Subject: Desktop gantry robot for glue dispensing

We make benchtop dispensing equipment and sell it through dealers, mostly to small electronics and appliance workshops. Their operators still lay beads by hand. We need a desktop glue dispensing gantry robot that they can teach at the bench without a computer. We expect to build 300 a year.

The needle must cover 300 x 300 mm with 100 mm of height, at 400 mm/s across and along and 200 mm/s up and down, and repeat within 0.05 mm. The work table carries 8 kg and the head 4 kg, since some users replace the syringe with a heavier tool. Work and fixture together stand up to 80 mm high.

Without hose, cords, dispensing controller and teaching unit, the machine must fit a bench space 600 mm wide, 650 mm deep and 650 mm high. Two people lift it, so please stay under 40 kg with controller and teaching unit.

It has to take these things as they are:
- 55 ml syringe barrels, 25.4 mm across, with Luer locks to ISO 80369-7
- shop air at 0.4 to 0.6 MPa
- 220 V mains, 350 W at most
- fixtures with M4 screws on a 25 mm grid and two 4 mm dowels 75 mm apart
- guards and lamps that users fix anywhere along the machine's sides with M4 slot nuts

Glue drips, and operators wipe it off with solvent, so the surface around the work should be plain. When the stop is pressed or the power fails, the head must not sink onto the work. After a needle change the machine should find the new tip by itself.

We are machine builders with a small machine shop. We will not order moulds or casting patterns for this product, and one fitter assembles each machine. Dealers must be able to adjust, clean and repair it with ordinary hand tools.

**Design reasoning**

**What the brief asks of each axis**

I plan on 3 m/s² for the two level axes and 2 m/s² for the lift. The 8 kg on the table and the 4 kg on the head size the drives. The 0.05 mm repeat asks for rolling guides. The hanging head is the only axis that gravity can move, so it needs its own answer when power goes.

**Who moves: the work or the bridge**

One choice is still work under a travelling bridge. Bridge, head and tool would come to about 14.7 kg, or 44 N at 3 m/s², and both feet would need driving or the bridge would rack. A moving table with its saddle weighs about 1.5 kg, so with 8 kg of work it needs 9.5 x 3 = 29 N from one central belt. Its 145 mm depth plus 300 mm of travel takes 445 mm, which fits the bench space. The table moves front to back and the bridge stands still.

A single post with a cantilevered beam would give freer access. With the head at its far end, 375 mm out, the same beam would sag about nine times as much as one resting on two posts 449 mm apart. I keep two posts.

**Belts, and a brake for the lift**

A 10 mm lead screw would turn at 2,400 rpm for 400 mm/s, far up a stepper's falling torque curve. A 20-tooth, 3 mm pitch pulley moves 60 mm a turn and needs 400 rpm.

- X and Y: the motor gives 0.57 N m at that speed, or 60 N at a 9.55 mm pitch radius. Y needs 29 N. X moves about 8.6 kg and needs 26 N. The rest covers wipers and cable chains.
- Z: a 16-tooth pulley moves 48 mm a turn, so 200 mm/s is 250 rpm. Slide and tool weigh about 5.3 kg: 52 N at rest and 63 N at 2 m/s². The motor gives 0.8 N m, or 105 N.

A belt runs backwards under load, so the Z motor has a spring-applied 1 N m brake. It holds 1 / 0.00764 = 131 N against 52 N. A soft tension spring helps the motor with the slide's own 12.6 N: it pulls with 5.5 N at the top of the travel and 15 N at the bottom.

All three motors are 57 mm steppers without encoders. At 6,400 pulses a turn one pulse is 0.0094 mm on X and Y. A collision can lose steps unseen until the next homing.

**Guides and the bridge**

The table runs on two 12 mm rails, 80 mm apart, with four blocks. On Z, 40 N at the needle stands 82 mm ahead of the rail's seat, so two blocks 60 mm apart see 40 x 82 / 60 = 55 N each. The X rail carries the whole head, with the needle 134 mm ahead of its seat. I give it a 15 mm rail and two long blocks.

The posts are 28 x 80 mm hollow sections. Pushed sideways by the head's 26 N, the pair sways about 0.003 mm, leaving out the joints. Four M6 bolts and two dowels at each end fix post to base and post to beam; the dowels let the fitter repeat the alignment. The beam is 100 mm high, closed at the back, with lips in front that shelter rail and belt. The X carriage reaches round the top and bottom edges of a fixed cover, 2.5 mm clear of them.

**Keeping glue out of the table drive**

The deck is one sheet of 304, 1.5 mm thick, held by studs welded underneath, so its face shows no fixing of its own. The Y bed passes through an opening in it and lies in a trough of the frame plate, which lowers the table by 11.5 mm. The bed's lips stand over the opening's rim.

A slot in the top of the cover would lie under the drips. Instead the cover is closed, and the saddle passes out under its two edges and rises outside it. Each side slot is 10.5 mm high for a 6 mm saddle plate. That leaves 3 mm between plate and cover, since 1 mm would give a sealing lip no room to fold over the plate. The slots have no seal, so splashes from the side can still enter, and the added 2 mm lets in more of them.

**Long pieces from profiles, the rest from plate and sheet**

With no moulds or castings, the choice for the long pieces is between solid bar and own profiles. Base sides, nose, posts, beam, Z housing, Y bed and covers keep one section over their length, so 6063 extrusions give them hollows, ledges and screw ports without milling. The base sides get an M4 slot along the top. A plain rear panel would close the slots, and taking it off is a dealer's job, since it carries the mains inlet. So the panel has a notch behind each slot, 11 mm wide and 7 mm deep, through which users slide nuts in. Rail and post seats are milled afterwards, because an extruded face is not true enough for them.

The frame plate, table, saddle, carriage and slide are milled from 6061. Their features lie mostly on one or two faces, with corner radii to suit the cutter. The belt clamps are 7075, since a 3 mm wall 15.7 mm deep must keep the belt squeezed. Nose and post caps, deck, tray and rear panel are laser-cut; the motor covers are also folded. Pins, idlers and the brass glue fittings are turned.

**Syringe, needle and heavier tools**

The barrel locks into a one-piece brass fitting that ends in the needle's cone, so glue crosses no joint inside it. A ring steadies the barrel higher up. Behind the holder the tool plate has four M5 threads on a 30 mm square for a heavier tool. An optical sensor at the table's left edge finds a new needle's tip.

**Bought units, power and leads**

Rails, motors, belts, drivers, chains, dispensing controller and teach pendant are bought complete. A 24 V, 14.6 A supply feeds the machine; the dispensing controller has its own mains cord. The motors draw about 8 A through a relay and the rest about 1 A, together 216 W. The stop button drops that relay, closes the brake and cuts the glue trigger.

Motor, brake and sensor leads are plugged. The X and Z leads rise inside the left post. Those for Z go on in a chain above the beam, whose loop stays inside the posts' width. A small chain serves the needle sensor.

**Assembly and service**

The fitter screws the frame plate to the sides, adds nose and deck, then the Y drive. The bridge follows as left post, beam and right post, then the head, the electrics on their tray, and last the table, the Y cover and the syringe holder. Each belt has a tension screw: X through the right post, Y in the front end plate behind its cap, Z from under the head. The two screws that lock each idler holder lie behind the covers, which must come off first. The Y cover draws out forwards with the table in place. The electrics come out downwards with the tray, so a dealer must turn a 35 kg machine over and take off its four feet to reach them. It can slip and crush a hand, so before release the electrics plate must be made to draw out backwards, with the machine on its feet; its fastening, the spare length of its leads and its way under the Y motor have to be worked out.

**Check against the brief**

- Reach 300 x 300 x 100 mm: met in travel, and the needle gets down to the table top. The needle sensor and chain end at the table's left edge must be kept clear. The field runs from 109 mm in front of the table's middle to 191 mm behind it, so large work sits off centre.
- Speed, 8 kg and 4 kg: to be tested under load; the pulls above leave a margin on each axis.
- Repeat within 0.05 mm: to be tested.
- Work 80 mm high: met; the lowest fixed point of the head is 96 mm over the table. The tool plate ends only 25 mm above the needle's tip, which limits beads beside tall walls. A row of M4 threads lets the holder sit 25 mm lower, which makes it 50 mm, but the needle then rises only 75 mm above the table.
- Space: met, at 505 mm wide, about 560 mm deep over the rear plugs and 589 mm high.
- Under 40 kg: not shown yet; the estimate of 36.2 kg with controller and pendant leaves only 3.8 kg, so the first machine has to be weighed before release.
- 220 V, 350 W: met for the machine, which draws 216 W from its supply, or 216 / 0.8 = 270 W from the mains even at 80% efficiency; the dispensing controller's share is to be measured.
- Teaching without a computer: pendant fitted; teaching with it is to be tested.
- Barrels, air and fixtures: met. The ring is bored 25.6 mm for the 25.4 mm barrel, and the fitting's lock follows ISO 80369-7. The controller takes 0.7 MPa against 0.6. The table has M4 threads every 25 mm and two 4 mm holes 75 mm apart. The small chain half covers three of the threads at the front left, so fixtures must leave those free.
- Accessories anywhere along the sides: met over the 474 mm of the side members; missed at the nose, which has no slot. Users slide new nuts in from behind, through the rear panel's notches. Whether guards may start behind the nose is a question for the buyer.
- Plain surface: met for the deck sheet itself; missed at the small chain that lies on it, with its foot and grommet, and at the unsealed slots, which can still catch glue. Before release the slots need replaceable lips that stand the solvent; their material and fastening have to be worked out, and their drag on the table tested. Whether the chain may stay on the deck is a question for the buyer.
- Head stays up: met at rest, 131 N against 52 N; how far it drops before the brake closes is to be tested. Falling freely it sinks 0.5 mm in 10 ms, the whole gap over a bead, so the Z driver must stay fed until the brake has closed; how has to be worked out. X and Y have no brake and can be pushed by hand with the power off.
- Finding a new needle's tip: sensor fitted; to be tested.
- No moulds or castings: met for every piece we make; the nine profiles need extrusion dies.
- One fitter, hand tools: met for tension and cleaning; missed for repair of the electrics, since the machine must be turned over to reach them. Assembly by one fitter is missed too: the tray goes on from below after the head, so he would turn the machine alone. An order with the tray on before the bridge has to be worked out. The edges of deck, tray and rear panel also need breaking by hand.
- 300 a year: the processes suit it; not costed.

Four changes due before release are not yet in the model: its electrics still come out downwards, its tray still goes on after the head, the slots under its Y cover have no lips, and nothing keeps the Z driver fed while the brake closes.

design.py (build123d, millimetres) builds the pieces and their assembly, and ends with product, the parts list, where each made piece names the folder of its shop programs. Its other words: bodies: what moves as one, the first standing still; joins: how the copies of a body hold; joints: a tree, each at 0 in the pose drawn; loops: pins that close a linkage; couples: gears, screws, belts and cables; springs: their two ends; cables: drawn only; order: each copy with the way it comes from, and how far; show: about six seconds of the product at work; beside: lies by the product; carries: the load of its use; yearly: how many are made in a year; spec: the ratings, loads, sizes and flows of such a product; drives: what moves each axis; tools: tool points with their payload. Part 1 of 4:

FILE: design.py
import math
from functools import cache
from types import SimpleNamespace as Sizes

from build123d import *


# ---------------------------------------------------------------- sizes
UP, DOWN, LEFT, RIGHT, FRONT, BACK = (0, 0, 1), (0, 0, -1), (-1, 0, 0), (1, 0, 0), (0, -1, 0), (0, 1, 0)
CUT = Mode.SUBTRACT
PITCH = {3: 0.5, 4: 0.7, 5: 0.8, 6: 1, 8: 1.25}
CORE = {3: 2.5, 4: 3.3, 5: 4.2, 6: 5, 8: 6.8}
CLEAR = {3: 3.4, 4: 4.5, 5: 5.5, 6: 6.6, 8: 9}
HEAD_ROOM = {3: 6.5, 4: 8, 5: 10}
EDGE_BREAK = 0.25  # brushed onto sheets that are too large to tumble
DOWEL = Sizes(d=4, length=12, press=3.98, pilot=3.9, slip=4.03, slot=1)  # ISO 2338
MOTOR_PLUG, SMALL_PLUG, PLUG_IN = (12, 6, 8), (8, 4.5, 7), 2  # keyed plugs: width, thickness and free length


def both(a):
    return (-a, a)


def grid(xs, ys):
    return [(x, y) for x in xs for y in ys]


def row(count, pitch, middle=0):
    return [middle + (k - (count - 1) / 2) * pitch for k in range(count)]


def at_x(x, spots):
    return [(x, y, z) for y, z in spots]


def at_y(y, spots):
    return [(x, y, z) for x, z in spots]


def at_z(z, spots):
    return [(x, y, z) for x, y in spots]


# Base: x from the centre line, y from the top edge of the nose's slope
BASE_W, BASE_H, BASE_Z, SHEET = 450, 110, 25, 1.5
DECK_Z = BASE_Z + BASE_H
DECK_Y = (14, 488.5)  # depth
SIDE_W, LEDGE_W, FLANGE_W, LEDGE_T = 30, 16, 36, 8
SIDE_X = BASE_W / 2 - SIDE_W
DECK_HALF = SIDE_X - 0.3
FRAME_T, FRAME_SCREW_SINK = 20, 8
FRAME_Z = DECK_Z - SHEET - FRAME_T
FRAME_SCREW_X, FRAME_SCREW_YS = 186, row(4, 140, 251)
NOSE_SCREWS = grid((-160, -80, 80, 160), (22,))
FRAME_WINDOWS = [(x, y) for x in ((-170, -72), (72, 170)) for y in ((52, 215), (238, 420))]
DECK_STUDS, DECK_EARTH, DECK_STUD_L = grid(both(160), (42, 458)), (100, 390), 25  # welded under the deck
FOOT_X, FOOT_YS, FOOT_D = 169, (24, 462), 48
TRAY_Z = BASE_Z - SHEET
TRAY_SCREW_X, TRAY_SCREW_YS, TRAY_NOSE_SCREWS = 180, row(3, 175, 245), grid(both(70), (-13,))
NOSE_RUN, NOSE_SLOPE, NOSE_STEP, NOSE_STEP_Z, NOSE_WALL, NOSE_CAP_T = 38, 30, 10, 39, 3, 3
NOSE_HALF, NOSE_LOW_Y = BASE_W / 2 - NOSE_CAP_T, NOSE_STEP - NOSE_RUN
NOSE_DROP = NOSE_RUN * math.tan(math.radians(NOSE_SLOPE))
NOSE_PORTS = {(-33, 83): -45, (-23, 5.5): 45, (7, 104): 225}  # screw ports, and the way each one opens
SLOPE = Pos(0, -NOSE_RUN / 2, BASE_H - NOSE_DROP / 2) * Rot(NOSE_SLOPE, 0, 0)
PURGE_X, HOME_X, STOP_X, START_X = row(4, 49, 92)
BUTTON_XS = (PURGE_X, HOME_X, START_X)
PENDANT_SOCKET, ROCKER = (-124, 17), (121, 18)  # x, and height over the base's underside
DE9, DC37 = Sizes(shell=17, screws=25), Sizes(shell=55.4, screws=63.5)  # D-subminiature shells E and C
INLET, IO_SOCKET, FAN, EARTH = (150, 50), (75, 30), (-150, 50), (112, 72)  # rear panel
ROUND_SOCKETS = grid(row(3, 26, -72), (30,))
INLET_SCREWS, IO_SCREWS, FAN_SCREWS, FAN_T = grid(both(18), (0,)), grid(both(DC37.screws / 2), (0,)), grid(both(25), both(25)), 15
SIDE_BOND, FRAME_BONDS, NOSE_BOND = (172, 48), grid((90, 130), (436,)), (110, 22)  # earth screws
LUG_T, EARTH_WASHER_T, EARTH_PAD = 0.8, 0.8, 12  # each lug lies on a toothed washer, on a pad that is masked from the coat
BAND_X, BAND_ZS, PANEL_TOP_XS = 25.5, (25, 85), both(110)  # thick bands in the side members' outer walls
SLOT_X, SLOT_NOTCH = 12.5, (11, 7)  # T-slot in each side member, and the rear panel's notch behind it: width and depth

# Posts and beam: y from the middle of a post, z from the middle of the beam
POST_W, POST_D, POST_WALL, POST_Y, POST_LINES = 28, 80, 6, 450, both(23)
POST_SEAT = 0.5  # milled off the side member and off the post
POST_X = BASE_W / 2 - POST_SEAT
BEAM_H, BEAM_Z, BEAM_LIP_Y, WEB_Y, WEB_T, X_SEAT_Y = 100, 429, -26, 1, 6, -4
BEAM_TOP = BEAM_Z + BEAM_H / 2
POST_H = BEAM_TOP - BASE_Z
BEAM = Pos(0, POST_Y, BEAM_Z)
POST_BOLTS, BEAM_PORTS = grid(both(18), BAND_ZS), grid((12.5, 28), both(43))
POST_DOWELS, BEAM_DOWELS = grid((0,), BAND_ZS), grid((5,), both(44))
HARNESS_Z, BEAM_WAY = 56, (21, -27)  # cable ways in the left post
POST_CAP_SCREWS, POST_CAP_WAY = grid((6, 21), both(36.5)), (-15.5, -6)
BEAM_COVER_L, BEAM_COVER_H, BEAM_COVER_T, BEAM_COVER_SCREW_X, BEAM_COVER_SCREW_ZS = 500, 78, 3, 244.5, both(15.5)
X_RAIL_Z, X_MOTOR = -24, (-192, 9)
X_HOOD = Sizes(at=(X_MOTOR[0] + 20, X_MOTOR[1]), half=53, z=both(32), depth=27, flange=15, screws=grid(both(63), both(18)))
X_MOTOR_WAY = (X_MOTOR[0] + 61, X_MOTOR[1])  # the motor's lead enters the beam here
CARRIAGE_W, CARRIAGE_T, CARRIAGE_ARM, CARRIAGE_REACH = 96, 10, 8.5, 8
CARRIAGE_SCREWS, CARRIAGE_DOWELS = grid((-32, 3, 32), both(46)), grid((18,), both(46))

HEAD_X, TABLE_Y, SLIDE_Z, TRAVEL = -13, 126, -1, 300
X_RANGE, Y_RANGE, Z_RANGE = (-TRAVEL / 2 - HEAD_X, TRAVEL / 2 - HEAD_X), (-5, TRAVEL - 5), (-90, 10)  # Z ends with the needle on the table

# Guides and drives
MGN12 = Sizes(w=12, h=8, pitch=25, m=3, sink=4.5, head=6, top=13, under=3, block=(45.4, 27), holes=grid(both(10), both(10)), thread=3.5)
EG15 = Sizes(w=15, h=12.5, pitch=60, m=4, sink=5.3, head=7.5, top=24, under=4.5, block=(56.8, 34), holes=grid(both(13), both(13)), thread=6)
NEMA23 = Sizes(side=56.4, length=56, pilot=38.1, shaft=8, shaft_l=30, holes=grid(both(23.57), both(23.57)), brake=None)
BRAKED_NEMA23 = Sizes(**vars(NEMA23) | {"shaft_l": 24, "brake": Sizes(d=54, length=34, disc=40)})
MOTOR_SOCKET = Plane((0, -NEMA23.side / 2 - 8, 7 - NEMA23.length), x_dir=RIGHT, z_dir=FRONT).location
Z_MOTOR_SOCKET, BRAKE_SOCKET = (Pos(x, -34, -72) for x in (4, -10))
HTD3M = Sizes(pitch=3, teeth=20, d=18.34, back=1.3, width=15, flange=23, hub=(18, 10), bore=8, set_screw=4, groove=(2, 1.1), clamp=18.5)
Z_HTD3M = Sizes(pitch=3, teeth=16, d=14.52, back=1.3, width=9, flange=19, hub=(18, 10), bore=8, set_screw=4, groove=(2, 1.1), clamp=14)
IDLER_D, IDLER_FLANGE, BEARING_688, PIN_COLLAR, PIN_STUB, PIN_RELIEF, HEX_AF = 20, 24, (8, 16, 5), 2, 5.8, 1.5, 7
PIN_THREAD, PIN_AF, PIN_HEX, PIN_SHOULDER, PIN_GROOVE = 6, 13, 1.6, 10, (6, 0.75)  # groove for DIN 6799 6
HOLDER_X, HOLDER_W, HOLDER_T, HOLDER_SCREWS, TENSION_Z = (-8, 32), 28, 6, grid((20.5,), both(8.5)), 3.3
HOLDER_LUG = Sizes(x=(-21, -14), h=27, screw=22.5, sink=6)  # on Y a screw in the front end plate draws this lug
CLAMP_L, CLAMP_OUTER, CLAMP_SLOT, CLAMP_INNER, CLAMP_WEB, CLAMP_LEAD_IN, JAW_T = 40, 8, 8.2, 3, 2.8, 0.5, 7
CLAMP_SCREWS, JAW_SCREWS = grid(both(10), (CLAMP_OUTER / 2,)), grid(both(10), (3 - CLAMP_SLOT,))
BUMPER_D, BUMPER_H, BUMPER_STUD = 12, 6, 6
X_STOP, Y_STOP, Z_STOP, STOP_POSTS = (-31, -0.5), (19.75, 13.5), (22, -33), {"X": 18, "Y": 35, "Z": 60}  # each bumper stands 2 to 3 beyond the range
SENSOR_SCREWS, SENSOR_AHEAD, SENSOR_WAY = grid(both(9.5), (0,)), 14.5, 10.5  # the plug passes through the way
FLAG_T, FLAG_L, FLAG_FOOT, FLAG_Z, FLAG_HOLE_YS, FLAG_DROP, X_FLAG_DROP = 1, 20, 19, (-3, 3.5), (-8, -15), 12, 25

# Y unit: y from the middle of the housing, z from the deck; the bed's heights from its underside
Y_MIDDLE, BED_L, BED_W, BED_FLOOR, Y_SEAT, Y_RAIL_X = 254, 444, 118, 3, 7, 40
BED_SINK, BED_FOOT_W, BED_H, BED_WALL, BED_PLAY = 11.5, 113, 18.5, 2, 0.5  # the bed passes the deck and lies in the frame's trough
TROUGH_R = 8.5
Y_UNIT = Pos(0, Y_MIDDLE, DECK_Z)
BED, BED_Z = Y_UNIT * Pos(0, 0, -BED_SINK), DECK_Z - BED_SINK
BED_SCREWS, Y_MOTOR_Y, HOLDER_SINK = grid(both(28), row(4, 130)), 459.5, 5
BED_DOWELS, BED_DOWEL_IN = grid((28,), both(170)), 7
Y_COVER_H = 25
Y_COVER_T, Y_COVER_BEAD = 2.5, (50.5, 17.5)  # the inner, lower corner of the bead along each edge
END_T, END_H, END_BOLT_XS, END_BOLT_Z = 12, Y_COVER_H - Y_COVER_T, both(33), 11
END_REBATE = tuple(v - 0.3 for v in Y_COVER_BEAD)
Y_COVER_PORTS, END_SCREWS = grid(both(54.5), (21,)), grid(both(44.5), (7.5,))
SADDLE_W, SADDLE_L, SADDLE_T, CHEEK_T, CHEEK_H, CLAMP_SINK = 140, 92, 6, 10, 23.5, 2.5
IDLER_RELIEF, STOP_LUG = Sizes(w=25, length=12), Sizes(t=4, top=11)  # on the saddle
SADDLE = Pos(0, TABLE_Y, BED_Z + Y_SEAT + MGN12.top)
BRIDGE_T, BRIDGE_SCREWS = 5, grid(both(65), (0,))
TABLE_W, TABLE_D, TABLE_T, TABLE_SCREWS = 190, 145, 10, grid(both(65), both(27))
TABLE_GRID, TABLE_DOWELS = grid(row(7, 25), row(6, 25)), grid(both(37.5), (0,))
TABLE = SADDLE * Pos(0, 0, CHEEK_H + BRIDGE_T)
TABLE_TOP = TABLE.position.Z + TABLE_T
SETTER_W, SETTER_H, SETTER_Y, SETTER_POCKET, PRONGS, PRONG_H = 35, 16, -14, (22, 12), grid(both(6.5), both(6.5)), 8
SETTER = TABLE * Pos(-(TABLE_W + SETTER_W) / 2 - 0.5, SETTER_Y, TABLE_T)
SETTER_LID_SCREWS, SETTER_SCREWS = [(-14, 14), (14, -14)], grid((8,), both(14))
SETTER_SOCKET = Plane((0, SETTER_POCKET[0] / 2 - 0.1, -7.5), x_dir=RIGHT, z_dir=BACK).location  # on the sensor
SIDE_BRACKET_X, SIDE_BRACKET_T, SIDE_BRACKET_YS = (3, SETTER_W / 2 + 0.5), 7, both(4)
CABLE_SADDLE = (-90.5, 8)

# Z unit: x from the head's middle, y from the back of the housing, z from the middle of the beam
HEAD = BEAM * Pos(HEAD_X, X_SEAT_Y - EG15.top - CARRIAGE_T - CARRIAGE_REACH, 0)
HOUSING_W, HOUSING_D, HOUSING_WALL, HOUSING_Z, Z_CAP_T = 92, 27.5, 6, (-140, 141), 8
Z_RAIL, Z_SEAT_Y, Z_MOTOR = (-13, -33), -10, (17, 103)
Z_SEAT_W, Z_SENSOR_X, Z_BLOCK_ZS, Z_CLAMP_Z = 16, -15, (-22, 38), 36
Z_CAP_SCREWS = grid(both(42.8), (-22, -5))
Z_COVER_W, Z_COVER_Y, Z_COVER_WALL, Z_COVER_SCREW_XS, Z_COVER_SCREW_IN = 78, (-56, -38.5), 2.5, both(15), 4.5
Z_HOOD = Sizes(z=row(2, 61, Z_MOTOR[1]), y=(-9, 94), radius=4.5, screws=grid((-3,), (88, 120)), way=(-30, 40))
ARM_W, ARM_Y, ARM_T, ARM_STEP, ARM_SCREWS = 30, (-19, 60), 11, (14, 7), grid(both(8), (-10,))
SLIDE_W, SLIDE_ZS, SLIDE_T, SLIDE_PAD = 108, (-41, 64), 8, 6
SLIDE = HEAD * Pos(0, Z_SEAT_Y - MGN12.top - SLIDE_PAD, SLIDE_Z)
Z_CHEEK_W, Z_CHEEK_D, Z_CHEEK_H, Z_CHEEK_X, Z_CHEEK_SCREW_ZS, TOOL_SCREW_ZS = 14, 21, 118, 47, row(3, 35), row(4, 35)
TOOL_W, TOOL_T, TOOL_Z, TOOL_SINK = 110, 8, (-131, 67), 3
TOOL_PLATE = SLIDE * Pos(0, -SLIDE_T - Z_CHEEK_D, 0)
SPRING = Sizes(x=-33.3, top=131, bottom=-35, out=11.5, wire=1, outer=11, coils=108, free=127, tension=3, neck=3)
SPRING_L = SPRING.top - SLIDE_Z - SPRING.bottom - SPRING.neck - SPRING.wire

# Syringe: about the needle's axis, z from the underside of the outlet block
NEEDLE_AHEAD, HOLDER_PLATE_T, HOLDER_PLATE_Z, HOLDER_PLATE_H, HOLDER_PLATE_W = 26, 6, -114, 94, 48
SYRINGE = TOOL_PLATE * Pos(0, -TOOL_T - NEEDLE_AHEAD, HOLDER_PLATE_Z)
HOLDER_FACE = NEEDLE_AHEAD - HOLDER_PLATE_T
RING_T, RING_FRONT, RING_SCREW_XS, OUTLET_W, OUTLET_H, OUTLET_SCREW_XS, HOLDER_PLATE_SCREW_ZS = 10, -19, both(18), 19, 15, both(4.5), (46, 71)
# Behind the holder the tool plate has a row of M4 that sets it 12.5 or 25 lower, and four M5 for a heavier tool
HOLDER_ROW_ZS, TOOL_HOLES = row(5, 12.5, HOLDER_PLATE_SCREW_ZS[0]), grid(both(15), (55, 85))
BARREL_D, BARREL_BORE, BARREL_Z, BARREL_L, NEEDLE_TIP = 25.4, 22.6, 21.5, 174.5, -42
LUER_TIP, LUER_TAPER, LUER_L, LUER_SEAT = 4, 0.06, 7.5, 5.5  # Luer cone, ISO 80369-7
LOCK = Sizes(spigot=(7.8, 6.7), collar=(7, 8), lead=5, length=4.5, floor=1.5, flanks=50)  # two-start Luer lock thread by crest and root, ISO 80369-7
FITTING_TOP, FITTING_HEX, FITTING_SHANK, FITTING_THREAD, FITTING_TIP, GLUE_WAY, GLUE_INLET = 12, 3.5, 22, 8, -33, 2.5, (3, -14)
NOZZLE_L, NOZZLE_D, NOZZLE_HEX, BRASS_AF = 16, 9.5, 6, 10
NEEDLE_L = OUTLET_H + FITTING_TIP + LUER_SEAT - NEEDLE_TIP

# Cable chains: x along the lower run, z up, origin at the fixed end's pin
X_CHAIN = Sizes(name="X", pitch=25, h=19, w=38, wall=4, bar=2, links=21, bend=36, screws=grid((15, 24), (0,)), travel=1, leads=8.6)
Y_CHAIN = Sizes(name="Y", pitch=20, h=13, w=20, wall=3, bar=1.5, links=15, bend=52, screws=grid((15, 24), (0,)), travel=-1, leads=3)
CHAIN_TAB = (30, 2.5)
X_CHAIN.fixed = Pos(-170, POST_Y + POST_CAP_WAY[1], BEAM_TOP + X_CHAIN.h / 2)
X_CHAIN.end = (172, BEAM_Z + HOUSING_Z[1] + Z_CAP_T + ARM_STEP[1] - BEAM_TOP - X_CHAIN.h)
Y_CHAIN.fixed = Pos(-85, 204, DECK_Z + Y_CHAIN.h / 2) * Rot(0, 0, -90)
Y_CHAIN.end = (108, TABLE_TOP - DECK_Z)
X_CHAIN.moving = X_CHAIN.fixed * Pos(X_CHAIN.end[0], 0, X_CHAIN.end[1]) * Rot(0, 180, 0)  # hangs under its arm
Y_CHAIN.moving = Y_CHAIN.fixed * Pos(Y_CHAIN.end[0], 0, Y_CHAIN.end[1]) * Rot(0, 0, 180)  # stands on the table
DECK_WAY = (-85, 250)

# Electrics
PLATE_X, PLATE_Y, PLATE_T, STANDOFF_L = both(156), (36, 416), 2, 8
PLATE_Z = TRAY_Z + STANDOFF_L
PLATE_TOP = PLATE_Z + PLATE_T
PLATE_POSTS = grid((-66, 146), (43, 409)) + [(28, 226), (-66, 226)]
SUPPLY, SUPPLY_SCREWS = (94, 272), grid(both(25), both(75))
DRIVERS, DRIVER_SCREWS = grid((-114,), row(3, 124, 226)), grid((0,), both(56))
FILTER, FILTER_SCREWS = (100, 88), grid(both(30), (0,))
RELAY, RELAY_SCREWS = (-16, 75), grid(both(22), (0,))
FUSES, FUSE_SCREWS, FUSE_YS = (112, 138), grid(both(27), (0,)), both(6)
STRIP, STRIP_SCREWS = (-16, 160), grid((0,), both(42))
BOARD, BOARD_SIZE, BOARD_T, BOARD_SCREWS = (-17, 322), (90, 160), 1.6, grid(both(40), (-75, 0, 75))
PLUGS = {"Y driver": (-38, -60), "X driver": (-38, -42), "Z driver": (-38, -24), "Y home": (-38, 14), "X home": (-38, 27), "Z home": (-38, 40),
         "setter": (-38, 56), "pendant": (-23.75, -73), "purge": (-10, -73), "home": (0, -73), "start": (10, -73), "stop": (25, -73),
         "24 V": (38, -58), "relay": (38, 14), "fan": (38, 27), "brake": (38, 62), "dispense": (-27, 73), "pedal": (-17, 73), "guard": (-7, 73), "I/O": (16, 73)}  # on the board

# Dispensing controller and pendant: x from the middle, y from the front face, z from the underside
CONTROLLER_SIZE = (134, 115, 89)
CONTROLLER = Pos(-323, 342, 0)
GAUGE, REGULATOR, VACUUM, AIR_OUT = (-6, 60), (-4, 26), (-44, 70), (-46, 17)
PENDANT, PENDANT_T = Pos(-269.5, 354, CONTROLLER_SIZE[2]), 28
PENDANT_COIL = Sizes(at=CONTROLLER * Pos(3.5, 253, 0), radius=45, quarters=15)  # the pendant's lead of 1.5 m lies behind the controller


def placed(place, points):
    """Points given in a frame, as seen from outside it."""
    return [tuple(round(v, 9) for v in (place * Pos(*p)).position) for p in points]


def seen_from(place, points):
    return placed(place.inverse(), points)


def facing(place, way):
    return tuple((place * Pos(*way)).position - place.position)


def belt_drive(origin, along, out, belt, motor, span, motor_z, holder_z, clamp, home, flag, holder_turn, sensor_z=0, socket_turn=0):
    """Places of one axis' drive. x runs along the belt from the motor, y toward the clamped strand, z out of the floor."""
    d = Sizes(frame=Plane(origin, x_dir=along, z_dir=out).location, belt=belt, motor=motor, span=span, out=out, into=tuple(-v for v in out))
    middle = holder_z + HOLDER_T + PIN_COLLAR + (belt.width + 3) / 2
    strand = belt.d / 2 + belt.back
    d.motor_at, d.belt_at = d.frame * Pos(0, 0, motor_z), d.frame * Pos(0, 0, middle)
    d.case_at = d.motor_at * Rot(0, 0, socket_turn)
    d.holder_at = d.frame * Pos(span, (belt.d - IDLER_D) / 2, holder_z) * Rot(0, 0, holder_turn)
    d.pin_at = d.holder_at * Pos(0, 0, HOLDER_T)
    d.idler_at = d.pin_at * Pos(0, 0, PIN_COLLAR)
    d.bearings_at = [d.idler_at, d.idler_at * Pos(0, 0, belt.width + 3 - BEARING_688[2])]
    d.clamp_at = d.frame * Pos(clamp[0], strand, clamp[1])
    d.jaw_at = d.clamp_at * Pos(0, JAW_T - CLAMP_SLOT, -CLAMP_WEB)
    face, y, z, side = flag
    d.flag_at = d.frame * Pos(face, y, z) * Rot(0, 0, 90 - 90 * side)
    d.sensor_at = d.frame * Pos(face + home + side * SENSOR_AHEAD, y, sensor_z)
    d.sensor_screws, d.motor_screws = placed(d.sensor_at, at_z(0, SENSOR_SCREWS)), placed(d.motor_at, at_z(0, motor.holes))
    d.holder_screws, d.clamp_screws = placed(d.holder_at, at_z(0, HOLDER_SCREWS)), placed(d.clamp_at, at_z(0, CLAMP_SCREWS))
    d.flag_screws, d.jaw_screws = placed(d.flag_at, [(0, y, 0) for y in FLAG_HOLE_YS]), placed(d.clamp_at, at_z(0, JAW_SCREWS))
    d.tension = placed(d.holder_at, [(HOLDER_X[1], 0, TENSION_Z)])[0]
    return d


# home: the travel to the home end, along the drive's x; flag: its face, y, z and the side it looks to
X_DRIVE = belt_drive(placed(BEAM, at_y(WEB_Y, [X_MOTOR]))[0], RIGHT, FRONT, HTD3M, NEMA23, span=380, motor_z=-WEB_T, holder_z=0, holder_turn=0, socket_turn=90,
                     clamp=(HEAD_X - X_MOTOR[0], WEB_Y - X_SEAT_Y + EG15.top), home=X_RANGE[0],
                     flag=(HEAD_X - X_MOTOR[0] + CARRIAGE_W / 2, 26.5, WEB_Y - X_SEAT_Y + EG15.top + CARRIAGE_T / 2, 1))
Y_DRIVE = belt_drive((0, Y_MOTOR_Y, BED_Z + BED_FLOOR), FRONT, UP, HTD3M, NEMA23, span=398, motor_z=FRAME_Z - BED_Z - BED_FLOOR,
                     holder_z=-BED_FLOOR - HOLDER_SINK, holder_turn=180,
                     clamp=(Y_MOTOR_Y - TABLE_Y, Y_SEAT - BED_FLOOR + MGN12.top + CLAMP_SINK), home=-Y_RANGE[1],
                     flag=(Y_MOTOR_Y - TABLE_Y + SADDLE_L / 2, -19.2, Y_SEAT - BED_FLOOR + MGN12.top + SADDLE_T / 2, 1))
Z_DRIVE = belt_drive(placed(HEAD, at_y(-HOUSING_WALL, [Z_MOTOR]))[0], DOWN, FRONT, Z_HTD3M, BRAKED_NEMA23, span=206, motor_z=-HOUSING_WALL, holder_z=0, holder_turn=0,
                     clamp=(Z_MOTOR[1] - SLIDE_Z - Z_CLAMP_Z, MGN12.top + SLIDE_PAD - Z_SEAT_Y - HOUSING_WALL), home=-Z_RANGE[1], sensor_z=-Z_SEAT_Y - HOUSING_WALL,
                     flag=(Z_MOTOR[1] - SLIDE_Z - SLIDE_ZS[1], Z_SENSOR_X - Z_MOTOR[0], MGN12.top + SLIDE_PAD - Z_SEAT_Y - HOUSING_WALL + SLIDE_T / 2, -1))
DRIVES = (X_DRIVE, Y_DRIVE, Z_DRIVE)
Y_DRIVE.tension = placed(Y_DRIVE.holder_at, [(HOLDER_LUG.x[0], 0, HOLDER_LUG.screw)])[0]
TENSION_WELL = ((-16, 14.5), (Y_DRIVE.tension[1] - 4.5, Y_DRIVE.holder_at.position.Y + HOLDER_X[1] + 4.5))
END_BLOCKS = [Y_UNIT * Rot(0, 0, turn) * Pos(0, -BED_L / 2 - END_T, 0) for turn in (0, 180)]

LONG_RAIL, Z_RAIL_L, SEAT_STOCK = 440, 210, 0.4
X_RAIL_AT = BEAM * Plane((0, X_SEAT_Y, X_RAIL_Z), x_dir=RIGHT, z_dir=FRONT).location
Y_RAILS_AT = [BED * Pos(x, 0, Y_SEAT) * Rot(0, 0, 90) for x in both(Y_RAIL_X)]
Z_RAIL_AT = HEAD * Plane((Z_RAIL[0], Z_SEAT_Y, Z_RAIL[1]), x_dir=UP, z_dir=FRONT).location
X_BLOCKS_AT = [X_RAIL_AT * Pos(HEAD_X + x, 0, 0) for x in both(29)]
Y_BLOCKS_AT = [rail * Pos(TABLE_Y - Y_MIDDLE + x, 0, 0) for rail in Y_RAILS_AT for x in both(23)]
Z_BLOCKS_AT = [Z_RAIL_AT * Pos(SLIDE_Z - Z_RAIL[1] + x, 0, 0) for x in Z_BLOCK_ZS]


def rail_holes(guide, length, z=0):
    return [(x, 0, z) for x in row(math.ceil(length / guide.pitch), guide.pitch)]


def block_holes(guide, places, above=0):
    return [p for place in places for p in placed(place, at_z(guide.top + above, guide.holes))]


def chain_holes(chain, moving, above=0):
    return placed(chain.moving if moving else chain.fixed * Rot(0, 0, 180), at_z(above - chain.h / 2, chain.screws))


def shifted(points, way, by):
    return [tuple(a + b * by for a, b in zip(p, way)) for p in points]


def about(middle, spots):
    return [(middle[0] + x, middle[1] + y) for x, y in spots]


# ---------------------------------------------------------------- features
def outline(corners):
    """A closed outline through (x, y) corners; a third number rounds that corner."""
    spots, path = [Vector(c[0], c[1]) for c in corners], []
    for k, corner in enumerate(corners):
        p, r = spots[k], corner[2] if len(corner) > 2 else 0
        a, b = (spots[k - 1] - p).normalized(), (spots[(k + 1) % len(spots)] - p).normalized()
        half = math.radians(a.get_angle(b)) / 2
        path.append([p + a * (r / math.tan(half)), p + (a + b).normalized() * (r / math.sin(half) - r), p + b * (r / math.tan(half))] if r else [p])
    with BuildSketch() as sketch:
        with BuildLine():
            for here, ahead in zip(path, path[1:] + path[:1]):
                if len(here) == 3:
                    ThreePointArc(*here)
                if (here[-1] - ahead[0]).length > 1e-6:
                    Line(here[-1], ahead[0])
        make_face()
    return sketch.sketch


def oblong(x, y, r=0):
    return [(x[0], y[0], r), (x[1], y[0], r), (x[1], y[1], r), (x[0], y[1], r)]


def symmetric(half):
    return half + [(-c[0], *c[1:]) for c in reversed(half) if c[0]]


def prism(shape, axis, span, mode=Mode.ADD):
    """Extrudes a sketch or a list of corners along "x" (drawn in y, z), "y" (in x, z) or "z" (in x, y)."""
    plane = {"x": Plane.YZ.offset(span[0]), "y": Plane.XZ.offset(-span[1]), "z": Plane.XY.offset(span[0])}[axis]
    extrude(plane * (outline(shape) if isinstance(shape, list) else shape), amount=span[1] - span[0], dir=plane.z_dir, mode=mode)


def block(x, y, z, mode=Mode.ADD):
    prism(oblong(sorted(x), sorted(y)), "z", sorted(z), mode)


def brush_edges(sheet):
    """Breaks every cut edge on both faces of a flat sheet."""
    chamfer(sheet.faces().filter_by(Axis.Z).edges(), EDGE_BREAK)


def turned(profile, mode=Mode.ADD):
    """Revolves (radius, z) corners about z."""
    revolve(Plane.XZ * outline(profile), Axis.Z, mode=mode)


def hexagon(af):
    return [(af / math.sqrt(3) * math.cos(k * math.pi / 3), af / math.sqrt(3) * math.sin(k * math.pi / 3)) for k in range(6)]


def pegs(points, way, d, length, mode=Mode.ADD):
    with Locations(*[Plane(p, z_dir=way).location for p in points]):
        Cylinder(d / 2, length, align=(Align.CENTER, Align.CENTER, Align.MIN), mode=mode)


def drill(points, way, d, depth):
    pegs(points, way, d, depth, CUT)


def tap(points, way, m, depth, blind=False):
    drill(points, way, m, depth)
    if blind:
        drill(points, way, CORE[m], depth + 3 * PITCH[m])


def counterbore(points, way, m, depth, sink):
    drill(points, way, CLEAR[m], depth)
    drill(points, way, HEAD_ROOM[m], sink)


def lead_in(points, way, d):
    with Locations(*[Plane(p, z_dir=way).location for p in points]):
        Cone(d / 2, 0, d / 2, align=(Align.CENTER, Align.CENTER, Align.MIN), mode=CUT)


def countersink(points, way, m, depth):
    drill(points, way, CLEAR[m], depth)
    lead_in(points, way, 2.24 * m)  # ISO 10642 head


def dowel_seats(points, way, depth):
    drill(points, way, DOWEL.press, depth)
    drill(points, way, DOWEL.pilot, depth + 0.6)


def dowel_eyes(points, way, depth):
    """A reamed hole for the first dowel, and for the second a slot that points at it."""
    drill(points[:1], way, DOWEL.slip, depth)
    with BuildSketch(Plane(points[1], x_dir=Vector(points[1]) - Vector(points[0]), z_dir=way), mode=Mode.PRIVATE) as slot:
        SlotCenterToCenter(DOWEL.slot, DOWEL.slip)
    extrude(slot.sketch, amount=depth, dir=way, mode=CUT)


def keyed(plug, play=0):
    """The outline of a plug: one corner is cut, so that it goes in one way only."""
    w, t = plug[0] / 2 + play, plug[1] / 2 + play
    return [(-w, -t), (w, -t), (w, t - 1.5), (w - 1.5, t), (-w, t)]


def socket_for(plug, place):
    extrude(place * outline(keyed(plug, 0.05)), amount=PLUG_IN, dir=facing(place, DOWN), mode=CUT)


def d_shell(middle, width, height):
    x, z = middle
    lean = height / 2 * math.tan(math.radians(10))
    return [(x + u, z + v, 2.1) for u, v in symmetric([(width / 2 - lean, -height / 2), (width / 2 + lean, height / 2)])]


# ---------------------------------------------------------------- base
def side_member_section():
    """x from the inner face outward. The T-slot takes M4 nuts."""
    ledge = FRAME_Z - BASE_Z
    slot = [(SLOT_X + x, BASE_H + z, 0.5) for x, z in symmetric([(2.6, 0), (2.6, -2.5), (5, -2.5), (5, -6.5)])]
    with BuildSketch() as section:
        add(outline([(-FLANGE_W, 0, 0.5), (SIDE_W, 0, 1), (SIDE_W, BASE_H, 1), *slot, (0, BASE_H, 0.5), (0, ledge), (-LEDGE_W, ledge, 0.5),
                     (-LEDGE_W, ledge - LEDGE_T, 1), (0, ledge - LEDGE_T, 2), (0, LEDGE_T, 2), (-FLANGE_W, LEDGE_T, 1)]))
        bands = [c for z in BAND_ZS for c in ((25.5, z - 10, 1), (21, z - 7, 1), (21, z + 7, 1), (25.5, z + 10, 1))]
        add(outline([(4, 4.5, 2), (25.5, 4.5, 2), *bands, (25.5, BASE_H - 10, 2), (4, BASE_H - 10, 2)]), mode=CUT)
    return section.sketch


def side_member():
    with BuildPart() as rail:
        prism(side_member_section(), "y", DECK_Y)
        tap([(FRAME_SCREW_X - SIDE_X, y, FRAME_Z - BASE_Z) for y in FRAME_SCREW_YS], DOWN, 5, LEDGE_T)
        tap([(FOOT_X - SIDE_X, y, 0) for y in FOOT_YS], UP, 8, LEDGE_T)
        tap([(TRAY_SCREW_X - SIDE_X, y, 0) for y in TRAY_SCREW_YS], UP, 4, LEDGE_T)
        block((SIDE_W - POST_SEAT, SIDE_W), (POST_Y - POST_D / 2 - POST_SEAT, DECK_Y[1]), (0, BASE_H), CUT)
        tap(at_x(SIDE_W, about((POST_Y, 0), POST_BOLTS)), LEFT, 6, 9)
        dowel_seats(at_x(SIDE_W - POST_SEAT, about((POST_Y, 0), POST_DOWELS)), LEFT, DOWEL.length - POST_WALL)
        tap(at_y(DECK_Y[1], grid((BAND_X,), BAND_ZS)), FRONT, 4, 8, blind=True)
    return rail.part


def make_right_side_member():
    plain = side_member()
    with BuildPart() as rail:
        add(plain)
        tap([(SIDE_BOND[0] - SIDE_X, SIDE_BOND[1], 0)], UP, 4, LEDGE_T)
    return rail.part


def make_left_side_member():
    plain = side_member()
    with BuildPart() as rail:
        mirror(plain, Plane.YZ)
        drill([(0, POST_Y, HARNESS_Z)], LEFT, 20, SIDE_W)  # harness
    return rail.part


def nose_skin():
    return [(DECK_Y[0], BASE_H, 0.5), (0, BASE_H, 3), (-NOSE_RUN, BASE_H - NOSE_DROP, 3), (-NOSE_RUN, NOSE_STEP_Z, 1.5),
            (NOSE_LOW_Y, NOSE_STEP_Z, 1), (NOSE_LOW_Y, 0, 1)]


def nose_section():
    ledge, w = FRAME_Z - BASE_Z, NOSE_WALL
    with BuildSketch() as section:
        add(outline([*nose_skin(), (-7, 0, 0.5), (-7, 6, 1), (NOSE_LOW_Y + w, 6), (NOSE_LOW_Y + w, NOSE_STEP_Z + w, 2), (w - NOSE_RUN, NOSE_STEP_Z + w, 1),
                     (w - NOSE_RUN, BASE_H - NOSE_DROP - w * math.tan(math.radians(45 - NOSE_SLOPE / 2))),
                     (w * math.tan(math.radians(NOSE_SLOPE / 2)), BASE_H - w), (10, BASE_H - w), (10, ledge - LEDGE_T, 2),
                     (29, ledge - LEDGE_T, 1), (29, ledge, 0.5), (DECK_Y[0], ledge)]))
        for spot, opening in NOSE_PORTS.items():
            with Locations(Location(spot, opening)):
                Circle(4.3)
                Circle(CORE[4] / 2, mode=CUT)
                Rectangle(4.4, 1.6, align=(Align.MIN, Align.CENTER), mode=CUT)
    return section.sketch


def make_nose():
    with BuildPart() as nose:
        prism(nose_section(), "x", both(NOSE_HALF))
        for side in both(1):
            block((side * (SIDE_X - LEDGE_W - 1), side * BASE_W), (DECK_Y[0], 40), (0, BASE_H), CUT)  # the ledge stops short of the side members
            tap(at_x(side * NOSE_HALF, NOSE_PORTS), (-side, 0, 0), 4, 9)
        tap(at_z(FRAME_Z - BASE_Z, NOSE_SCREWS), DOWN, 5, LEDGE_T)
        tap(at_z(0, TRAY_NOSE_SCREWS), UP, 4, 6)
        tap(at_z(FRAME_Z - BASE_Z, [NOSE_BOND]), DOWN, 4, LEDGE_T)
        drill(placed(SLOPE, [(x, 0, 0) for x in BUTTON_XS]), facing(SLOPE, DOWN), 19.2, NOSE_WALL + 0.5)  # 19 mm buttons
        drill(placed(SLOPE, [(STOP_X, 0, 0)]), facing(SLOPE, DOWN), 16.2, NOSE_WALL + 0.5)  # 16 mm stop
        wall = (NOSE_LOW_Y, NOSE_LOW_Y + 10)
        prism(oblong(row(2, 28, ROCKER[0]), row(2, 22, ROCKER[1]), 2.1), "y", wall, CUT)  # KCD4 rocker, 28 x 22
        prism(d_shell(PENDANT_SOCKET, 19, 11), "y", wall, CUT)
        tap(at_y(NOSE_LOW_Y, about(PENDANT_SOCKET, grid(both(DE9.screws / 2), (0,)))), BACK, 3, NOSE_WALL)
    return nose.part


def make_nose_cap():
    with BuildPart() as cap:
        prism([*nose_skin(), (DECK_Y[0], 0, 0.5)], "z", (0, NOSE_CAP_T))
        drill(at_z(0, NOSE_PORTS), UP, CLEAR[4], NOSE_CAP_T)
    return cap.part


def through_deck():
    """Screws that pass the deck on their way into the frame plate, by thread."""
    return {4: about((0, Y_MIDDLE), grid(END_BOLT_XS, both((BED_L + END_T) / 2))), 3: [p[:2] for p in chain_holes(Y_CHAIN, False)]}


def bed_opening(r):
    """Clears the bed's square corners with corners of that radius."""
    return oblong(both(BED_FOOT_W / 2 + r), row(2, BED_L + 2 * BED_PLAY, Y_MIDDLE), r)


def make_frame_plate():
    floor = BED_Z - FRAME_Z
    with BuildPart() as frame:
        prism(oblong(both(DECK_HALF), (DECK_Y[0] + 0.3, DECK_Y[1]), 2), "z", (0, FRAME_T))
        for x, y in FRAME_WINDOWS:
            prism(oblong(x, y, 12), "z", (0, FRAME_T), CUT)
        prism(bed_opening(TROUGH_R), "z", (floor, FRAME_T), CUT)
        prism(oblong(*TENSION_WELL, 5.5), "z", (floor - HOLDER_SINK, floor), CUT)
        drill([(0, Y_MOTOR_Y, 0)], UP, NEMA23.pilot + 0.2, FRAME_T)  # NEMA 23 pilot
        counterbore(at_z(FRAME_T, grid(both(FRAME_SCREW_X), FRAME_SCREW_YS) + NOSE_SCREWS), DOWN, 5, FRAME_T, FRAME_SCREW_SINK)
        drill(at_z(0, DECK_STUDS), UP, CLEAR[5], FRAME_T)
        dowel_seats(at_z(floor, about((0, Y_MIDDLE), BED_DOWELS)), DOWN, BED_DOWEL_IN)
        tap(at_z(0, about((0, Y_MIDDLE), BED_SCREWS) + [p[:2] for p in Y_DRIVE.holder_screws]), UP, 4, floor)
        tap(at_z(0, [p[:2] for p in Y_DRIVE.sensor_screws]), UP, 3, floor)
        tap(at_z(0, [p[:2] for p in Y_DRIVE.motor_screws] + FRAME_BONDS), UP, 4, floor, blind=True)
        for m, spots in through_deck().items():
            tap(at_z(FRAME_T, spots), DOWN, m, 2 * m + 1, blind=True)
        drill([(*tuple(Y_DRIVE.sensor_at.position)[:2], 0)], UP, SENSOR_WAY, floor)
        tap([(x, DECK_Y[1], FRAME_T / 2) for x in PANEL_TOP_XS], FRONT, 4, 8, blind=True)
    return frame.part


def make_deck():
    """One sheet. The bed's walls and end plates stand over the rim of its opening."""
    with BuildPart() as deck:
        prism(oblong(both(DECK_HALF), (DECK_Y[0] + 0.3, DECK_Y[1] - 0.3), 1), "z", (0, SHEET))
        brush_edges(deck)
        prism(bed_opening(BED_PLAY), "z", (0, SHEET), CUT)
        for m, spots in through_deck().items():
            drill(at_z(0, spots), UP, CLEAR[m], SHEET)
        drill([(*DECK_WAY, 0)], UP, 15, SHEET)
    return deck.part


def make_tray():
    with BuildPart() as tray:
        with BuildSketch():
            add(outline(oblong(both(NOSE_HALF), (NOSE_LOW_Y + 7, DECK_Y[1]), 4)))
            with Locations(*grid(row(21, 10), (14, 448))):
                SlotOverall(36, 4, rotation=90, mode=CUT)  # air inlets
        extrude(amount=SHEET)
        brush_edges(tray)
        drill(at_z(0, grid(both(TRAY_SCREW_X), TRAY_SCREW_YS) + TRAY_NOSE_SCREWS), UP, 4.8, SHEET)
        drill(at_z(0, grid(both(FOOT_X), FOOT_YS)), UP, CLEAR[8], SHEET)
        drill(at_z(0, PLATE_POSTS), UP, 7.1, SHEET)  # clinch standoffs M4
    return tray.part


def electrics_threads():
    parts = [*[(d, DRIVER_SCREWS) for d in DRIVERS], (FILTER, FILTER_SCREWS), (RELAY, RELAY_SCREWS), (STRIP, STRIP_SCREWS), (FUSES, FUSE_SCREWS)]
    return [p for part in parts for p in about(*part)]


def make_electrics_plate():
    with BuildPart() as plate:
        prism(oblong(PLATE_X, PLATE_Y, 4), "z", (0, PLATE_T))
        drill(at_z(0, PLATE_POSTS + about(SUPPLY, SUPPLY_SCREWS)), UP, CLEAR[4], PLATE_T)
        drill(at_z(0, about(BOARD, BOARD_SCREWS)), UP, 4.2, PLATE_T)  # clinch standoffs M3
        drill(at_z(0, electrics_threads()), UP, 5.4, PLATE_T)  # clinch nuts M4
    return plate.part


def panel_screws():
    return grid(both(SIDE_X + BAND_X), BAND_ZS) + grid(PANEL_TOP_XS, (FRAME_Z + FRAME_T / 2 - BASE_Z,))


def make_rear_panel():
    """Users slide nuts into the side members' slots through the two notches."""
    w, low, (near, far) = POST_X - 0.3, BASE_H - SLOT_NOTCH[1], row(2, SLOT_NOTCH[0], SIDE_X + SLOT_X)
    with BuildPart() as panel:
        with BuildSketch():
            add(outline(symmetric([(w, 0, 1), (w, BASE_H, 1), (far, BASE_H, 1), (far, low, 1), (near, low, 1), (near, BASE_H, 1)])))
            add(outline(d_shell(IO_SOCKET, DC37.shell + 2, 11)), mode=CUT)
            with Locations(INLET):
                RectangleRounded(27.5, 31.5, 2, mode=CUT)  # IEC 60320 C14 with fuse drawer
            for z in row(7, 7):
                with Locations((FAN[0], FAN[1] + z)):
                    SlotOverall(2 * round(math.sqrt(28**2 - z**2)), 4, mode=CUT)
        extrude(amount=SHEET)
        brush_edges(panel)
        drill(at_z(0, panel_screws()), UP, CLEAR[4], SHEET)
        drill(at_z(0, ROUND_SOCKETS), UP, 16.2, SHEET)  # GX16
        drill(at_z(0, [EARTH]), UP, 4, SHEET)  # clinch stud M4
        drill(at_z(0, about(INLET, INLET_SCREWS) + about(FAN, FAN_SCREWS) + about(IO_SOCKET, IO_SCREWS)), UP, CLEAR[3], SHEET)
    return panel.part


def make_motion_board():
    with BuildPart() as board:
        block(both(BOARD_SIZE[0] / 2), both(BOARD_SIZE[1] / 2), (0, BOARD_T))
        drill(at_z(0, BOARD_SCREWS), UP, 3.2, BOARD_T)
    return board.part


# ---------------------------------------------------------------- drive parts that the axes share
def idler(belt):
    (_, seat, width), length, r = BEARING_688, belt.width + 3, IDLER_D / 2
    s = seat / 2 - 0.005  # N7 seat for two 688 bearings
    half = [(7, width), (s, width), (s, 0.3), (s + 0.3, 0), (IDLER_FLANGE / 2, 0), (IDLER_FLANGE / 2, 1), (r, 1)]
    with BuildPart() as wheel:
        turned(half + [(x, length - z) for x, z in reversed(half)])
    return wheel.part


def make_idler():
    return idler(HTD3M)


def make_z_idler():
    return idler(Z_HTD3M)


def stub(m):
    """A threaded stub with its relief, under a shoulder at z = 0."""
    r, core = m / 2, 0.375 * m
    return [(0, -PIN_STUB), (core, -PIN_STUB), (r, r - core - PIN_STUB), (r, -PIN_RELIEF), (core, -PIN_RELIEF), (core, 0)]


def idler_pin(belt):
    """240 N from both strands bend it with 43 MPa; drawn down with 4 kN, its hexagon stays seated up to 700 N."""
    r, top, groove, width = BEARING_688[0] / 2 - 0.005, PIN_COLLAR + belt.width + 3.1, PIN_GROOVE[0] / 2, PIN_GROOVE[1]
    with BuildPart() as pin:
        turned([*stub(PIN_THREAD), (PIN_SHOULDER / 2, 0), (PIN_SHOULDER / 2, PIN_COLLAR), (r, PIN_COLLAR), (r, top), (groove, top), (groove, top + width), (r, top + width),
                (r, top + 1.7), (r - 0.3, top + 2), (0, top + 2)])
        prism(hexagon(PIN_AF), "z", (0, PIN_HEX))
    return pin.part


def make_idler_pin():
    return idler_pin(HTD3M)


def make_z_idler_pin():
    return idler_pin(Z_HTD3M)


def holder_plate(start, height):
    with BuildPart() as plate:
        with BuildSketch():
            add(outline(oblong((start, HOLDER_X[1]), both(HOLDER_W / 2), 3)))
            with Locations(*HOLDER_SCREWS):
                SlotCenterToCenter(6, CLEAR[4], mode=CUT)
        extrude(amount=height)
        tap([(0, 0, 0)], UP, PIN_THREAD, height)
    return plate.part


def make_idler_holder():
    plain = holder_plate(HOLDER_X[0], HOLDER_T)
    with BuildPart() as holder:
        add(plain)
        tap([(HOLDER_X[1], 0, TENSION_Z)], LEFT, 3, 13, blind=True)
    return holder.part


def make_y_idler_holder():
    lug = HOLDER_LUG
    plain = holder_plate(lug.x[0], lug.h)
    with BuildPart() as holder:
        add(plain)
        block((lug.x[1], HOLDER_X[1]), both(HOLDER_W), (HOLDER_T, lug.h), CUT)
        tap([(lug.x[0], 0, lug.screw)], RIGHT, 4, lug.x[1] - lug.x[0])
    return holder.part


def clamp_channel(belt):
    with BuildPart() as channel:
        block(both(CLAMP_L / 2), (-CLAMP_SLOT - CLAMP_INNER, CLAMP_OUTER), (-belt.clamp, 0))
        block(both(CLAMP_L), (-CLAMP_SLOT, 0), (-belt.clamp, -CLAMP_WEB), CUT)
        tap(at_z(0, CLAMP_SCREWS), DOWN, 4, 10, blind=True)
        drill(at_z(0, JAW_SCREWS), DOWN, CLEAR[3], CLAMP_WEB)
    return channel.part


def belt_clamp(belt):
    """Two screws from the open side draw it down over the toothed plate and the belt's ends: it squeezes their backs by 0.1 and shuts their teeth in."""
    plain = clamp_channel(belt)
    with BuildPart() as clamp:
        add(plain)
        chamfer(clamp.edges().group_by(Axis.Z)[0], CLAMP_LEAD_IN)
    return clamp.part


def make_belt_clamp():
    return belt_clamp(HTD3M)


def make_z_belt_clamp():
    return belt_clamp(Z_HTD3M)


def belt_grip(belt):
    """The toothed plate that takes six teeth of each end of the belt."""
    with BuildPart() as plate:
        with BuildSketch():
            Rectangle(CLAMP_L, JAW_T, align=(Align.CENTER, Align.MAX))
            with GridLocations(belt.pitch, 0, (CLAMP_L - 2) // belt.pitch, 1):
                Rectangle(*belt.groove, align=(Align.CENTER, Align.MAX), mode=CUT)
        extrude(amount=CLAMP_WEB + 0.4 - belt.clamp)
        tap(at_z(0, about((0, CLAMP_SLOT - JAW_T), JAW_SCREWS)), DOWN, 3, 6.5, blind=True)
    return plate.part


def make_clamp_plate():
    return belt_grip(HTD3M)


def make_z_clamp_plate():
    return belt_grip(Z_HTD3M)


def flag(drop):
    t = FLAG_T
    with BuildPart() as part:
        prism([(0, -FLAG_FOOT), (t, -FLAG_FOOT), (t, -t / 2, t), (FLAG_L, -t / 2), (FLAG_L, t / 2), (0, t / 2, 2 * t)], "z", FLAG_Z)
        block((7, FLAG_L), both(t / 2), (-drop, 0))
        drill([(0, y, 0) for y in FLAG_HOLE_YS], RIGHT, CLEAR[3], t)
    return part.part


def make_home_flag():
    return flag(FLAG_DROP)


def make_x_home_flag():
    return flag(X_FLAG_DROP)


# ---------------------------------------------------------------- Y axis
def y_bed_section(stock=0):
    """The right rail lies against its shoulder; the left one is set parallel to it."""
    def half(play):
        shoulder, foot, w, t, lip = Y_RAIL_X + MGN12.w / 2 + play - stock, BED_FOOT_W / 2, BED_W / 2, BED_WALL, BED_SINK + BED_PLAY
        wall = [(foot, 0, 0.5), (foot, lip, 0.4), (w, lip, 0.5), (w, BED_H, 0.8), (w - t, BED_H, 0.8), (w - t, lip + t, 0.5), (foot - t, lip + t, 1), (foot - t, 4, 1)]
        return [*wall, (50, 4, 1), (50, Y_SEAT + 1.5, 0.5), (shoulder, Y_SEAT + 1.5), (shoulder, Y_SEAT + stock), (33, Y_SEAT + stock), (33, BED_FLOOR, 0.5)]
    return outline(half(0) + [(-c[0], *c[1:]) for c in reversed(half(0.5))])


def make_y_bed():
    with BuildPart() as bed:
        prism(y_bed_section(), "y", both(BED_L / 2))
        prism(oblong(TENSION_WELL[0], [y - Y_MIDDLE for y in TENSION_WELL[1]], 5.5), "z", (0, BED_FLOOR), CUT)
        drill([(0, Y_MOTOR_Y - Y_MIDDLE, 0)], UP, 27, BED_FLOOR)
        drill(at_z(0, BED_SCREWS), UP, CLEAR[4], BED_FLOOR)
        dowel_eyes(at_z(0, BED_DOWELS), UP, BED_FLOOR)
        drill(seen_from(BED, Y_DRIVE.sensor_screws), DOWN, CLEAR[3], BED_FLOOR)
        drill(seen_from(BED, [Y_DRIVE.sensor_at.position]), DOWN, SENSOR_WAY, BED_FLOOR)
        tap([p for rail in Y_RAILS_AT for p in seen_from(BED, placed(rail, rail_holes(MGN12, LONG_RAIL)))], DOWN, 3, Y_SEAT)
    return bed.part


def make_y_end_plate():
    """Carries the cover between its beads. Both ends take the same piece; the front one has the belt's tension screw in it."""
    x, _, z = seen_from(END_BLOCKS[0], [Y_DRIVE.tension])[0]
    with BuildPart() as end:
        prism(symmetric([(BED_W / 2, 0), (BED_W / 2, END_REBATE[1]), END_REBATE, (END_REBATE[0], END_H)]), "y", (0, END_T))
        counterbore(at_z(END_H, grid(END_BOLT_XS, (END_T / 2,))), DOWN, 4, END_H, END_H - END_BOLT_Z)
        tap(at_y(END_T, [Y_STOP]), FRONT, 4, 7.5, blind=True)
        tap(at_y(0, END_SCREWS), BACK, 3, 7.5, blind=True)
        counterbore([(x, 0, z)], BACK, 4, END_T, HOLDER_LUG.sink)
    return end.part


def y_cover_section():
    w, (bead, low) = BED_W / 2, Y_COVER_BEAD
    with BuildSketch() as section:
        add(outline(symmetric([(bead, END_H, 0.4), (bead, low, 0.5), (w, low, 0.5), (w, Y_COVER_H, 1.5)])))
        with Locations(*Y_COVER_PORTS):
            Circle(CORE[3] / 2, mode=CUT)
            Rectangle(1.2, 4, align=(Align.CENTER, Align.MAX), mode=CUT)
    return section.sketch

def make_y_cover():
    """With the end caps off, it draws out from under the table."""
    y = BED_L / 2 + END_T
    with BuildPart() as cover:
        prism(y_cover_section(), "y", both(y))
        for side in both(1):
            tap(at_y(side * y, Y_COVER_PORTS), (0, -side, 0), 3, 8)
    return cover.part


def make_y_end_cap():
    with BuildPart() as cap:
        prism(oblong(both(BED_W / 2), (BED_PLAY, Y_COVER_H), 1.5), "z", (0, SHEET))
        drill(at_z(0, Y_COVER_PORTS + END_SCREWS), UP, 3.8, SHEET)
    return cap.part


def make_y_saddle():
    with BuildPart() as saddle:
        block(both(SADDLE_W / 2), both(SADDLE_L / 2), (0, SADDLE_T))
        for side in both(1):
            block((side * (SADDLE_W / 2 - CHEEK_T), side * SADDLE_W / 2), both(SADDLE_L / 2), (0, CHEEK_H))
            # A lug at each end takes the bumper's whole face
            block(row(2, BUMPER_D, -side * Y_STOP[0]), (side * (SADDLE_L / 2 - STOP_LUG.t), side * SADDLE_L / 2), (0, STOP_LUG.top))
        prism(oblong((-13, 19.5), (-CLAMP_L / 2 - 5, SADDLE_L), 5.5), "z", (0, CLAMP_SINK), CUT)  # seats the belt clamp and clears the pulley
        relief = row(2, IDLER_RELIEF.w, Y_DRIVE.idler_at.position.X), (-SADDLE_L, IDLER_RELIEF.length - SADDLE_L / 2)
        prism(oblong(*relief, 5.5), "z", (0, CLAMP_SINK), CUT)  # passes over the idler's flange
        counterbore(seen_from(SADDLE, block_holes(MGN12, Y_BLOCKS_AT, SADDLE_T)), DOWN, 3, SADDLE_T, 3)
        countersink(shifted(seen_from(SADDLE, Y_DRIVE.clamp_screws), UP, SADDLE_T - CLAMP_SINK), DOWN, 4, SADDLE_T)
        drill(seen_from(SADDLE, Y_DRIVE.jaw_screws), UP, HEAD_ROOM[3], SADDLE_T)
        tap(at_z(CHEEK_H, TABLE_SCREWS), DOWN, 5, 12, blind=True)
        tap(at_z(CHEEK_H, BRIDGE_SCREWS), DOWN, 4, 8, blind=True)
        tap(seen_from(SADDLE, Y_DRIVE.flag_screws), BACK, 3, 6, blind=True)
    return saddle.part


def make_saddle_bridge():
    with BuildPart() as bridge:
        prism(oblong(both(SADDLE_W / 2), both(SADDLE_L / 2), 1), "z", (0, BRIDGE_T))
        drill(at_z(0, TABLE_SCREWS), UP, CLEAR[5], BRIDGE_T)
        countersink(at_z(BRIDGE_T, BRIDGE_SCREWS), DOWN, 4, BRIDGE_T)
    return bridge.part


def make_table():
    with BuildPart() as table:
        block(both(TABLE_W / 2), both(TABLE_D / 2), (0, TABLE_T))
        chamfer(table.edges().filter_by(Axis.Z), 2.5)
        counterbore(at_z(TABLE_T, TABLE_SCREWS), DOWN, 5, TABLE_T, 5.5)
        tap(at_z(0, TABLE_GRID + [CABLE_SADDLE]), UP, 4, TABLE_T)
        drill(at_z(0, TABLE_DOWELS), UP, 4, TABLE_T)  # H7, for a fixture's ISO 2338 dowels
        tap(seen_from(TABLE, chain_holes(Y_CHAIN, True)), DOWN, 3, TABLE_T)
        tap([(-TABLE_W / 2, SETTER_Y + y, TABLE_T - SIDE_BRACKET_T / 2) for y in SIDE_BRACKET_YS], RIGHT, 3, 6, blind=True)
    return table.part


def make_side_bracket():
    with BuildPart() as bracket:
        block(SIDE_BRACKET_X, both(SETTER_W / 2), (-SIDE_BRACKET_T, 0))
        drill(at_z(0, SETTER_SCREWS), DOWN, CLEAR[3], SIDE_BRACKET_T)
        drill([(0, y, -SIDE_BRACKET_T / 2) for y in SIDE_BRACKET_YS], RIGHT, CLEAR[3], SETTER_W)
    return bracket.part


def make_setter_block():
    side, depth = SETTER_POCKET
    with BuildPart() as setter:
        prism(oblong(both(SETTER_W / 2), both(SETTER_W / 2), 1.5), "z", (0, SETTER_H))
        prism(oblong(both(side / 2), both(side / 2), 3.5), "z", (SETTER_H - depth, SETTER_H), CUT)
        block(both(SMALL_PLUG[0] / 2 + 0.5), (0, SETTER_W), (SETTER_H - depth + 2, SETTER_H), CUT)  # open way for the plug
        tap(at_z(SETTER_H, SETTER_LID_SCREWS), DOWN, 3, 6, blind=True)
        tap(at_z(0, SETTER_SCREWS), UP, 3, 6, blind=True)
    return setter.part


def make_setter_lid():
    with BuildPart() as lid:
        prism(oblong(both(SETTER_W / 2), both(SETTER_W / 2), 1.5), "z", (0, SHEET))
        drill(at_z(0, PRONGS), UP, 5.5, SHEET)
        drill(at_z(0, SETTER_LID_SCREWS), UP, CLEAR[3], SHEET)
    return lid.part


# ---------------------------------------------------------------- bridge and X axis
def post_section(stock=0):
    """x from the inner face outward. Two fine lines run down that face."""
    d, bevel = POST_D / 2, 0.5
    lines = [c for y in reversed(POST_LINES) for c in ((-stock, y + 0.6 + stock), (0.6, y), (-stock, y - 0.6 - stock))]
    with BuildSketch() as section:
        add(outline([(-stock, bevel + stock - d), (bevel, -d), (POST_W, -d, 3), (POST_W, d, 3), (bevel, d), (-stock, d - bevel - stock), *lines]))
        add(outline(oblong((POST_WALL, POST_W - 3), both(d - POST_WALL), 0.8)), mode=CUT)
    return section.sketch


def post():
    beam = BEAM_Z - BASE_Z
    bolts = POST_BOLTS + about((0, beam), BEAM_PORTS)
    with BuildPart() as part:
        prism(post_section(), "z", (0, POST_H))
        drill(at_x(0, bolts), RIGHT, CLEAR[6], POST_WALL)
        drill(at_x(POST_W, bolts), LEFT, 11, 3)  # the bolts go in through the outer wall
        for pair in (POST_DOWELS, about((0, beam), BEAM_DOWELS)):
            dowel_eyes(at_x(0, pair), RIGHT, POST_WALL)
        tap([(BEAM_COVER_SCREW_X - POST_X, -POST_D / 2, beam + z) for z in BEAM_COVER_SCREW_ZS], BACK, 4, POST_WALL)
        tap(at_z(POST_H, POST_CAP_SCREWS), DOWN, 3, 6, blind=True)
        tap(at_x(0, about((0, beam), [X_STOP])), RIGHT, 4, POST_WALL)
    return part.part


def make_right_post():
    plain, screw = post(), (X_DRIVE.tension[1] - POST_Y, X_DRIVE.tension[2] - BASE_Z)
    with BuildPart() as part:
        add(plain)
        drill(at_x(0, [screw]), RIGHT, CLEAR[3], POST_WALL)  # tension screw of the X belt
        drill(at_x(POST_W, [screw]), LEFT, CLEAR[6], 3)
    return part.part


def make_left_post():
    plain = post()
    with BuildPart() as part:
        mirror(plain, Plane.YZ)
        drill([(0, 0, HARNESS_Z)], LEFT, 20, POST_WALL)
        drill(at_x(0, about((0, BEAM_Z - BASE_Z), [BEAM_WAY])), LEFT, 16, POST_WALL)
        tap(at_y(POST_D / 2, about((X_HOOD.at[0] + POST_X, X_HOOD.at[1] + BEAM_Z - BASE_Z), X_HOOD.screws[:2])), FRONT, 3, POST_WALL)
    return part.part
